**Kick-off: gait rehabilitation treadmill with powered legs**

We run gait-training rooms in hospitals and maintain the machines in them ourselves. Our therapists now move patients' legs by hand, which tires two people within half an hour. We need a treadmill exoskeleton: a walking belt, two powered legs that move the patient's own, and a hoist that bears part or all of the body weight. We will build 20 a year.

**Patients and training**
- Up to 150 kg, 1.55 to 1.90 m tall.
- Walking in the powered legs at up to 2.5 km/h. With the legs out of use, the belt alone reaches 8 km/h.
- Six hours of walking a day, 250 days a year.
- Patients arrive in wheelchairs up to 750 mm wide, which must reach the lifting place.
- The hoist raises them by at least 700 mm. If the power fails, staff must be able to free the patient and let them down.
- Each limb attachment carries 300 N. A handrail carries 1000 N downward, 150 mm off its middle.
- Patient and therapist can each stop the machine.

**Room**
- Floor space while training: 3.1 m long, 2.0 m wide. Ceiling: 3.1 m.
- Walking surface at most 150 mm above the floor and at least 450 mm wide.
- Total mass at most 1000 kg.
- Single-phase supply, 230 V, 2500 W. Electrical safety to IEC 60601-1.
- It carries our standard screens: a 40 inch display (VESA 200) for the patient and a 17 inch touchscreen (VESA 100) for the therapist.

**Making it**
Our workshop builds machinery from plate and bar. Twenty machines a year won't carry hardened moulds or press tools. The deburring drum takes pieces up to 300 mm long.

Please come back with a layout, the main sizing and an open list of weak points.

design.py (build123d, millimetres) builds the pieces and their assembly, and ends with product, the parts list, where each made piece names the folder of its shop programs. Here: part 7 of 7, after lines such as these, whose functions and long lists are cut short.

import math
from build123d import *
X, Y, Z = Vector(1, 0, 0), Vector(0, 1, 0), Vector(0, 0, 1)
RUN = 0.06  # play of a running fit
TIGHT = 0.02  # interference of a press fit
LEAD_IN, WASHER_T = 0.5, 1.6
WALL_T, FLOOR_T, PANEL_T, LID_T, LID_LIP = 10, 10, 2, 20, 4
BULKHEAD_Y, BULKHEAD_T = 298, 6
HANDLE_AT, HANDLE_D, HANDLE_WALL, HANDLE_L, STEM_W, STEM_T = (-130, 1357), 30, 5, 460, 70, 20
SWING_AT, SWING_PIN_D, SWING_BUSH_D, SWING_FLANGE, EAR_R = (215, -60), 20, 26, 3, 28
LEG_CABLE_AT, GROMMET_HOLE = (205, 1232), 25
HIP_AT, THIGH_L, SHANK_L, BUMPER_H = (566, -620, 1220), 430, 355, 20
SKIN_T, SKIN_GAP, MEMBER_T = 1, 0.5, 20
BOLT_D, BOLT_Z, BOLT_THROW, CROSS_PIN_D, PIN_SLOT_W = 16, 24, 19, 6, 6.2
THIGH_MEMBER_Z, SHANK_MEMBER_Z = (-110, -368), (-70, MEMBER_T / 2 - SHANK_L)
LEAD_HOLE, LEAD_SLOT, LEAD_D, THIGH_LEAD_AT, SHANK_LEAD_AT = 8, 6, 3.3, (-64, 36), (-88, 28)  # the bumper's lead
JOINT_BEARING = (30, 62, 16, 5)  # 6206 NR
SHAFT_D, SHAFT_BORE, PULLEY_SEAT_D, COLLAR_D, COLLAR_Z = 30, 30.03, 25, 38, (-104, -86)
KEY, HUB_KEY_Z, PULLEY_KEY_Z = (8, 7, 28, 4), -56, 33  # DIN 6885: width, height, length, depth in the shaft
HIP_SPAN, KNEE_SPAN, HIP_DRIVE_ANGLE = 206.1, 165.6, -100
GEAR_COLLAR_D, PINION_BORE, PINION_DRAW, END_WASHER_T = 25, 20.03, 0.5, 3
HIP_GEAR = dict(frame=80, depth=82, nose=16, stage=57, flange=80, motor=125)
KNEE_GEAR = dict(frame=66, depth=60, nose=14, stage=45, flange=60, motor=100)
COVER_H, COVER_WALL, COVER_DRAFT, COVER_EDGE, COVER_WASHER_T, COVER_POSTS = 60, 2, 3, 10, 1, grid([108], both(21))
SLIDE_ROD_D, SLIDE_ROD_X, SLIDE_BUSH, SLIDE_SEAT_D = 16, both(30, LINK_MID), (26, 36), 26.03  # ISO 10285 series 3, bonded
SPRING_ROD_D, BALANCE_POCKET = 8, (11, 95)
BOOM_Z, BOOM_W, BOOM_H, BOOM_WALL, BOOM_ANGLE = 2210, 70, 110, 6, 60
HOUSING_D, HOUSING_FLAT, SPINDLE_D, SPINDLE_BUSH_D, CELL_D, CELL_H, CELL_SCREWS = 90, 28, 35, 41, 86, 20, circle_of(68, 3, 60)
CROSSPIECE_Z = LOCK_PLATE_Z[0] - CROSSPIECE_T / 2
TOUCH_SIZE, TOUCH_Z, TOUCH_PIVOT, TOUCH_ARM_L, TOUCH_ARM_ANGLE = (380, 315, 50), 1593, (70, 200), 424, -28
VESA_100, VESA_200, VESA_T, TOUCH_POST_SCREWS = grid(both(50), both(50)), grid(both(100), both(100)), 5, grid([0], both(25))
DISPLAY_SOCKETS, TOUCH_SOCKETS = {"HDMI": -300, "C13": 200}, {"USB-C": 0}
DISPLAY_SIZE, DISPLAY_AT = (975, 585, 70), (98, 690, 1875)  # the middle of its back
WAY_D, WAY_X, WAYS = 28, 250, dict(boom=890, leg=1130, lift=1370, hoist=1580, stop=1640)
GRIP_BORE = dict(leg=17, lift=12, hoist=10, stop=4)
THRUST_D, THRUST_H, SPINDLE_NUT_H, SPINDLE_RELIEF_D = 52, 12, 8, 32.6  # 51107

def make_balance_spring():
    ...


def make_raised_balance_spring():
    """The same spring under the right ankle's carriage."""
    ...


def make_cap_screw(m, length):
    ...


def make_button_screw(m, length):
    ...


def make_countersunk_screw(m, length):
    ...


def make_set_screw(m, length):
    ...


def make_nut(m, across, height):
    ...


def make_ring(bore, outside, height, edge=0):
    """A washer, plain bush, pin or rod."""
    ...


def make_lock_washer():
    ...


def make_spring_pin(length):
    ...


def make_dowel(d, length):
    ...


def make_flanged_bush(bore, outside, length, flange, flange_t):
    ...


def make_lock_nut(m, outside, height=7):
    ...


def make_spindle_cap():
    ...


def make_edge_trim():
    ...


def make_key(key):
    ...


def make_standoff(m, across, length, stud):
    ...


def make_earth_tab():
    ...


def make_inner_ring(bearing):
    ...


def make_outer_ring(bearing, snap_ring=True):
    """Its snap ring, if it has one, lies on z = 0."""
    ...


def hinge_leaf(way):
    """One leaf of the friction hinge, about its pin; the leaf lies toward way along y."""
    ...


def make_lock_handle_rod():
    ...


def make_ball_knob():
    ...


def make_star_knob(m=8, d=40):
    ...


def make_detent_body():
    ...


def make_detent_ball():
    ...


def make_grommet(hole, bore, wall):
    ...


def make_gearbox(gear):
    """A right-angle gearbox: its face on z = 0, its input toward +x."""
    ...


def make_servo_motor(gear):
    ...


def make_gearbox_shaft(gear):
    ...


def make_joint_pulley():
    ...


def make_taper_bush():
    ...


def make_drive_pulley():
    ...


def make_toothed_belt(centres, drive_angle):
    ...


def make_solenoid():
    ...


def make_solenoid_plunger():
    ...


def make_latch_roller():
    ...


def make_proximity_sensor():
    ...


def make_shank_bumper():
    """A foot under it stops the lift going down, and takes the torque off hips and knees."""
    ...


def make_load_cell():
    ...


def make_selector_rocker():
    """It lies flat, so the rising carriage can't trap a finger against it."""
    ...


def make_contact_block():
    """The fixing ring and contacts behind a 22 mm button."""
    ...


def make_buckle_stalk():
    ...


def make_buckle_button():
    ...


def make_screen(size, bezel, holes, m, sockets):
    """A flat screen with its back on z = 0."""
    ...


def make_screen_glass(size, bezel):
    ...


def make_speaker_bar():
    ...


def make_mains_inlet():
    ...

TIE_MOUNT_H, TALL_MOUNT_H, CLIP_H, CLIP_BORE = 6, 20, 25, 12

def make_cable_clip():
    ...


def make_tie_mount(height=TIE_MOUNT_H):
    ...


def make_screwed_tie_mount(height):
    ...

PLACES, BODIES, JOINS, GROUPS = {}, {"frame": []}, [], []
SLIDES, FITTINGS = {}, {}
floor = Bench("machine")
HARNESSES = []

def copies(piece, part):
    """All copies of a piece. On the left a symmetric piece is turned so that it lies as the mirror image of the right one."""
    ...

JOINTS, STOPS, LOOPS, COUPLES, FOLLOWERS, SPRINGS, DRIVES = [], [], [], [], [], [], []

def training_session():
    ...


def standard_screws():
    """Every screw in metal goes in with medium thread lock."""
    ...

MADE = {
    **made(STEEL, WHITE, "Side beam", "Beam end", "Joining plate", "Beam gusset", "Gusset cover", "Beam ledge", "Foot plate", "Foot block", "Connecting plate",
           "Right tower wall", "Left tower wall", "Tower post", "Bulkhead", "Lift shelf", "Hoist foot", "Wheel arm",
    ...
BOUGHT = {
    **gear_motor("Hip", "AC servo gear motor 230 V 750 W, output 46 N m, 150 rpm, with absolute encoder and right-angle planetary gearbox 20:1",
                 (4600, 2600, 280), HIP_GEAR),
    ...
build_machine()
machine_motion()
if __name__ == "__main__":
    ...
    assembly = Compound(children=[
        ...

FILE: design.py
        *copies("Height selector rocker", make_selector_rocker()),  # Height selector rocker
        *copies("Height selector contacts", make_contact_block()),  # Height selector contacts
        *copies("Carriage grommet", make_grommet(GROMMET_HOLE, GRIP_BORE["leg"], 13)),  # Carriage grommet
        *copies("Knee gearbox", make_gearbox(KNEE_GEAR)),  # Knee gearbox
        *copies("Knee servo motor", make_servo_motor(KNEE_GEAR)),  # Knee servo motor
        *copies("Knee gearbox shaft", make_gearbox_shaft(KNEE_GEAR)),  # Knee gearbox shaft
        *copies("Linear ball bush", make_ring(SLIDE_ROD_D + RUN, *SLIDE_BUSH, LEAD_IN)),  # Linear ball bush
        *copies("Balance spring", make_balance_spring()),  # Balance spring
        *copies("Raised balance spring", make_raised_balance_spring()),  # Raised balance spring
        *copies("Lead grommet", make_grommet(LEAD_HOLE, LEAD_D, 6)),  # Lead grommet
        *copies("Shank bumper", make_shank_bumper()),  # Shank bumper
        *copies("Thigh guide rod", make_ring(0, SLIDE_ROD_D, THIGH_MEMBER_Z[0] - THIGH_MEMBER_Z[1] + MEMBER_T, LEAD_IN)),  # Thigh guide rod
        *copies("Thigh spring rod", make_ring(0, SPRING_ROD_D, THIGH_MEMBER_Z[0] - THIGH_MEMBER_Z[1] + MEMBER_T, LEAD_IN)),  # Thigh spring rod
        *copies("Joint key", make_key(KEY)),  # Joint key
        *copies("Ankle guide rod", make_ring(0, SLIDE_ROD_D, SHANK_MEMBER_Z[0] - SHANK_MEMBER_Z[1] + MEMBER_T, LEAD_IN)),  # Ankle guide rod
        *copies("Ankle spring rod", make_ring(0, SPRING_ROD_D, SHANK_MEMBER_Z[0] - SHANK_MEMBER_Z[1] + MEMBER_T, LEAD_IN)),  # Ankle spring rod
        *copies("Hip gearbox", make_gearbox(HIP_GEAR)),  # Hip gearbox
        *copies("Hip servo motor", make_servo_motor(HIP_GEAR)),  # Hip servo motor
        *copies("Hip gearbox shaft", make_gearbox_shaft(HIP_GEAR)),  # Hip gearbox shaft
        *copies("Hinge bush", make_flanged_bush(SWING_PIN_D, SWING_BUSH_D, 20, 32, SWING_FLANGE)),  # Hinge bush
        *copies("Lock stop pin", make_spring_pin(28)),  # Lock stop pin
        *copies("Lock handle rod", make_lock_handle_rod()),  # Lock handle rod
        *copies("Ball knob", make_ball_knob()),  # Ball knob
        *copies("Lock shim", make_ring(12.2, 22, 1.9)),  # Lock shim
        *copies("Detent body", make_detent_body()),  # Detent body
        *copies("Detent ball", make_detent_ball()),  # Detent ball
        *copies("Lock switch", make_proximity_sensor()),  # Lock switch
        *copies("Cross pin", make_dowel(CROSS_PIN_D, 50)),  # Cross pin
        *copies("Joint bearing outer ring", make_outer_ring(JOINT_BEARING)),  # Joint bearing outer ring
        *copies("Joint bearing inner ring", make_inner_ring(JOINT_BEARING)),  # Joint bearing inner ring
        *copies("Lock washer", make_lock_washer()),  # Lock washer
        *copies("Joint lock nut", make_lock_nut(SHAFT_D, 45)),  # Joint lock nut
        *copies("Proximity sensor", make_proximity_sensor()),  # Proximity sensor
        *copies("Joint pulley", make_joint_pulley()),  # Joint pulley
        *copies("Taper bush", make_taper_bush()),  # Taper bush
        *copies("Hip belt", make_toothed_belt(HIP_SPAN, HIP_DRIVE_ANGLE)),  # Hip belt
        *copies("Drive pulley", make_drive_pulley()),  # Drive pulley
        *copies("Shaft end washer", make_ring(6.4, 30, END_WASHER_T)),  # Shaft end washer
        *copies("Cover standoff", make_standoff(5, 8, COVER_H, 8)),  # Cover standoff
        *copies("Knee belt", make_toothed_belt(KNEE_SPAN, 0)),  # Knee belt
        *copies("Arm grommet", make_grommet(GROMMET_HOLE, GRIP_BORE["leg"], SKIN_T)),  # Arm grommet
        *copies("Earth tab", make_earth_tab()),  # Earth tab
        *copies("Panel grommet", make_grommet(WAY_D, 23, PANEL_T)),  # Panel grommet
        *copies("Mains inlet", make_mains_inlet()),  # Mains inlet
        *copies("Nut M4", make_nut(4, 7, 3.2)),  # Nut M4
        *copies("Swivel bush", make_ring(SPINDLE_D + RUN, SPINDLE_BUSH_D + TIGHT, 25, LEAD_IN)),  # Swivel bush
        *copies("Load cell", make_load_cell()),  # Load cell
        *copies("Latch roller", make_latch_roller()),  # Latch roller
        *copies("Solenoid", make_solenoid()),  # Solenoid
        *copies("Solenoid plunger", make_solenoid_plunger()),  # Solenoid plunger
        *copies("Large washer", make_ring(6.4, 20, WASHER_T)),  # Large washer
        *copies("Plunger pin", make_dowel(CROSS_PIN_D, 28)),  # Plunger pin
        *copies("Buckle stalk", make_buckle_stalk()),  # Buckle stalk
        *copies("Buckle button", make_buckle_button()),  # Buckle button
        *copies("Swivel washer", make_ring(SPINDLE_D + 0.5, 56, 3)),  # Swivel washer
        *copies("Thrust bearing housing washer", make_ring(SPINDLE_D + 1, THRUST_D, THRUST_H / 2)),  # Thrust bearing housing washer
        *copies("Thrust bearing shaft washer", make_ring(SPINDLE_D, THRUST_D, THRUST_H / 2)),  # Thrust bearing shaft washer
        *copies("Spindle lock nut", make_lock_nut(SPINDLE_D, THRUST_D, SPINDLE_NUT_H)),  # Spindle lock nut
        *copies("Spindle cap", make_spindle_cap()),  # Spindle cap
        *copies("Edge trim", make_edge_trim()),  # Edge trim
        *copies("Touchscreen", make_screen(TOUCH_SIZE, 26, VESA_100, 4, TOUCH_SOCKETS)),  # Touchscreen
        *copies("Touchscreen glass", make_screen_glass(TOUCH_SIZE, 26)),  # Touchscreen glass
        *copies("Display", make_screen(DISPLAY_SIZE, 30, VESA_200, 6, DISPLAY_SOCKETS)),  # Display
        *copies("Display glass", make_screen_glass(DISPLAY_SIZE, 30)),  # Display glass
        *copies("Speaker bar", make_speaker_bar()),  # Speaker bar
        *copies("Split grommet 17", make_grommet(WAY_D, GRIP_BORE["leg"], BULKHEAD_T)),  # Split grommet 17
        *copies("Tie mount", make_tie_mount()),  # Tie mount
        *copies("Tall tie mount", make_screwed_tie_mount(TALL_MOUNT_H)),  # Tall tie mount
        *copies("Screwed tie mount", make_screwed_tie_mount(TIE_MOUNT_H)),  # Screwed tie mount
        *copies("Cable clip", make_cable_clip()),  # Cable clip
        *copies("Split grommet 12", make_grommet(WAY_D, 12, BULKHEAD_T)),  # Split grommet 12
        *copies("Split grommet 10", make_grommet(WAY_D, GRIP_BORE["hoist"], BULKHEAD_T)),  # Split grommet 10
        *copies("Split grommet 4", make_grommet(WAY_D, 4, BULKHEAD_T)),  # Split grommet 4
        *copies("Cover washer", make_ring(5.3, 11, COVER_WASHER_T)),  # Cover washer
        *copies("Nut M5", make_nut(5, 8, 4.7)),  # Nut M5
        *copies("Star knob", make_star_knob()),  # Star knob
        *copies("Ramp knob", make_star_knob(5, 25)),  # Ramp knob
        *copies("Friction hinge fixed leaf", hinge_leaf(-1)),  # Friction hinge fixed leaf
        *copies("Friction hinge moving leaf", hinge_leaf(1)),  # Friction hinge moving leaf
        *copies("Button screw M3x6", make_button_screw(3, 6)),  # Button screw M3x6
        *copies("Button screw M4x10", make_button_screw(4, 10)),  # Button screw M4x10
        *copies("Button screw M4x12", make_button_screw(4, 12)),  # Button screw M4x12
        *copies("Button screw M4x8", make_button_screw(4, 8)),  # Button screw M4x8
        *copies("Button screw M5x10", make_button_screw(5, 10)),  # Button screw M5x10
        *copies("Button screw M5x16", make_button_screw(5, 16)),  # Button screw M5x16
        *copies("Button screw M5x8", make_button_screw(5, 8)),  # Button screw M5x8
        *copies("Button screw M6x12", make_button_screw(6, 12)),  # Button screw M6x12
        *copies("Button screw M6x16", make_button_screw(6, 16)),  # Button screw M6x16
        *copies("Cap screw M10x100", make_cap_screw(10, 100)),  # Cap screw M10x100
        *copies("Cap screw M10x25", make_cap_screw(10, 25)),  # Cap screw M10x25
        *copies("Cap screw M10x35", make_cap_screw(10, 35)),  # Cap screw M10x35
        *copies("Cap screw M12x25", make_cap_screw(12, 25)),  # Cap screw M12x25
        *copies("Cap screw M12x40", make_cap_screw(12, 40)),  # Cap screw M12x40
        *copies("Cap screw M12x50", make_cap_screw(12, 50)),  # Cap screw M12x50
        *copies("Cap screw M12x90", make_cap_screw(12, 90)),  # Cap screw M12x90
        *copies("Cap screw M3x14", make_cap_screw(3, 14)),  # Cap screw M3x14
        *copies("Cap screw M3x16", make_cap_screw(3, 16)),  # Cap screw M3x16
        *copies("Cap screw M4x14", make_cap_screw(4, 14)),  # Cap screw M4x14
        *copies("Cap screw M5x20", make_cap_screw(5, 20)),  # Cap screw M5x20
        *copies("Cap screw M6x10", make_cap_screw(6, 10)),  # Cap screw M6x10
        *copies("Cap screw M6x16", make_cap_screw(6, 16)),  # Cap screw M6x16
        *copies("Cap screw M6x20", make_cap_screw(6, 20)),  # Cap screw M6x20
        *copies("Cap screw M6x25", make_cap_screw(6, 25)),  # Cap screw M6x25
        *copies("Cap screw M6x40", make_cap_screw(6, 40)),  # Cap screw M6x40
        *copies("Cap screw M8x16", make_cap_screw(8, 16)),  # Cap screw M8x16
        *copies("Cap screw M8x20", make_cap_screw(8, 20)),  # Cap screw M8x20
        *copies("Cap screw M8x25", make_cap_screw(8, 25)),  # Cap screw M8x25
        *copies("Cap screw M8x30", make_cap_screw(8, 30)),  # Cap screw M8x30
        *copies("Cap screw M8x40", make_cap_screw(8, 40)),  # Cap screw M8x40
        *copies("Cap screw M8x45", make_cap_screw(8, 45)),  # Cap screw M8x45
        *copies("Cap screw M8x80", make_cap_screw(8, 80)),  # Cap screw M8x80
        *copies("Countersunk screw M12x40", make_countersunk_screw(12, 40)),  # Countersunk screw M12x40
        *copies("Countersunk screw M5x12", make_countersunk_screw(5, 12)),  # Countersunk screw M5x12
        *copies("Countersunk screw M5x16", make_countersunk_screw(5, 16)),  # Countersunk screw M5x16
        *copies("Countersunk screw M5x20", make_countersunk_screw(5, 20)),  # Countersunk screw M5x20
        *copies("Countersunk screw M6x16", make_countersunk_screw(6, 16)),  # Countersunk screw M6x16
        *copies("Countersunk screw M6x20", make_countersunk_screw(6, 20)),  # Countersunk screw M6x20
        *copies("Countersunk screw M6x25", make_countersunk_screw(6, 25)),  # Countersunk screw M6x25
        *copies("Countersunk screw M6x35", make_countersunk_screw(6, 35)),  # Countersunk screw M6x35
        *copies("Countersunk screw M8x20", make_countersunk_screw(8, 20)),  # Countersunk screw M8x20
        *copies("Countersunk screw M8x25", make_countersunk_screw(8, 25)),  # Countersunk screw M8x25
        *copies("Countersunk screw M8x30", make_countersunk_screw(8, 30)),  # Countersunk screw M8x30
        *copies("Set screw M5x8", make_set_screw(5, 8)),  # Set screw M5x8
        *copies("Set screw M6x10", make_set_screw(6, 10)),  # Set screw M6x10
        *copies("Set screw M6x20", make_set_screw(6, 20)),  # Set screw M6x20
        *copies("Set screw M8x16", make_set_screw(8, 16)),  # Set screw M8x16
    ])

    product = {
        "name": "Gait rehabilitation treadmill exoskeleton",
        "yearly": 20,
        "pieces": {name: entry for name, entry in {**MADE, **BOUGHT, **standard_screws()}.items() if name in PLACES},
        "bodies": BODIES,
        "joins": JOINS,
        "joints": JOINTS,
        "stops": STOPS,
        "loops": LOOPS,
        "couples": COUPLES,
        "followers": FOLLOWERS,
        "springs": SPRINGS,
        "drives": DRIVES,
        "tools": [{"on": "Hanger crosspiece-1", "at": [0, HIP_AT[1], BOOM_Z + CROSSPIECE_Z], "payload_kg": 150}],
        "carries": [{"on": ["Hanger bar-1", "Hanger bar-2"], "newtons": 1500}, {"on": ["Deck-1"], "newtons": 1500}],
        # Rails: L, N 230 V 11 A from the inlet through the breaker to the transformer; L1, N1 230 V 10.8 A from it to the control supply, the
        # display and the contactor; L2, N2 behind the contactor to the six servo drives and the lifts' supply; +24V_CONTROL 6.3 A to computer,
        # bus module and safety relay, and +24V 20 A to the two reversing boards, 8.5 A each behind a fused terminal.
        # Hip, knee, belt and hoist motors and encoders, the joint sensors and the hoist's limit switches: their servo drives, by the leg, belt,
        # hoist and power harnesses. Lift motors, encoders, limit switches and rockers: the reversing boards, by the lift harnesses. Bumpers
        # and lock switches: the same boards, by the leg harnesses, and on to the safety relay. Solenoid and load cell: the bus module, by the
        # boom harness. Stop buttons, pendant and reset button: the safety relay, which switches the contactor and each drive's safe torque off.
        "harnesses": HARNESSES,
        # Lids and hoist guide are screwed on, set so that the slides run free, and then reamed with the wall for their dowels.
        "tolerances": {"together": [["Right tower wall", "Right tower lid"], ["Left tower wall", "Left tower lid"], ["Right tower wall", "Hoist guide"]]},
        "order": GROUPS + floor.steps,
        "show": training_session(),
        "spec": {"grams": 872000, "volts": 230, "watts": 2500,
                 "loads": [{"on": f"{kind.title()} cuff shell-1", "newtons": 300, "way": list(Y), "at": SLIDES[1, kind]["load_at"]} for kind in ("thigh", "ankle")]
                 + [{"on": "Handlebar-1", "newtons": 1000, "way": list(-Z), "at": [150, *HANDLE_AT]}]},
    }
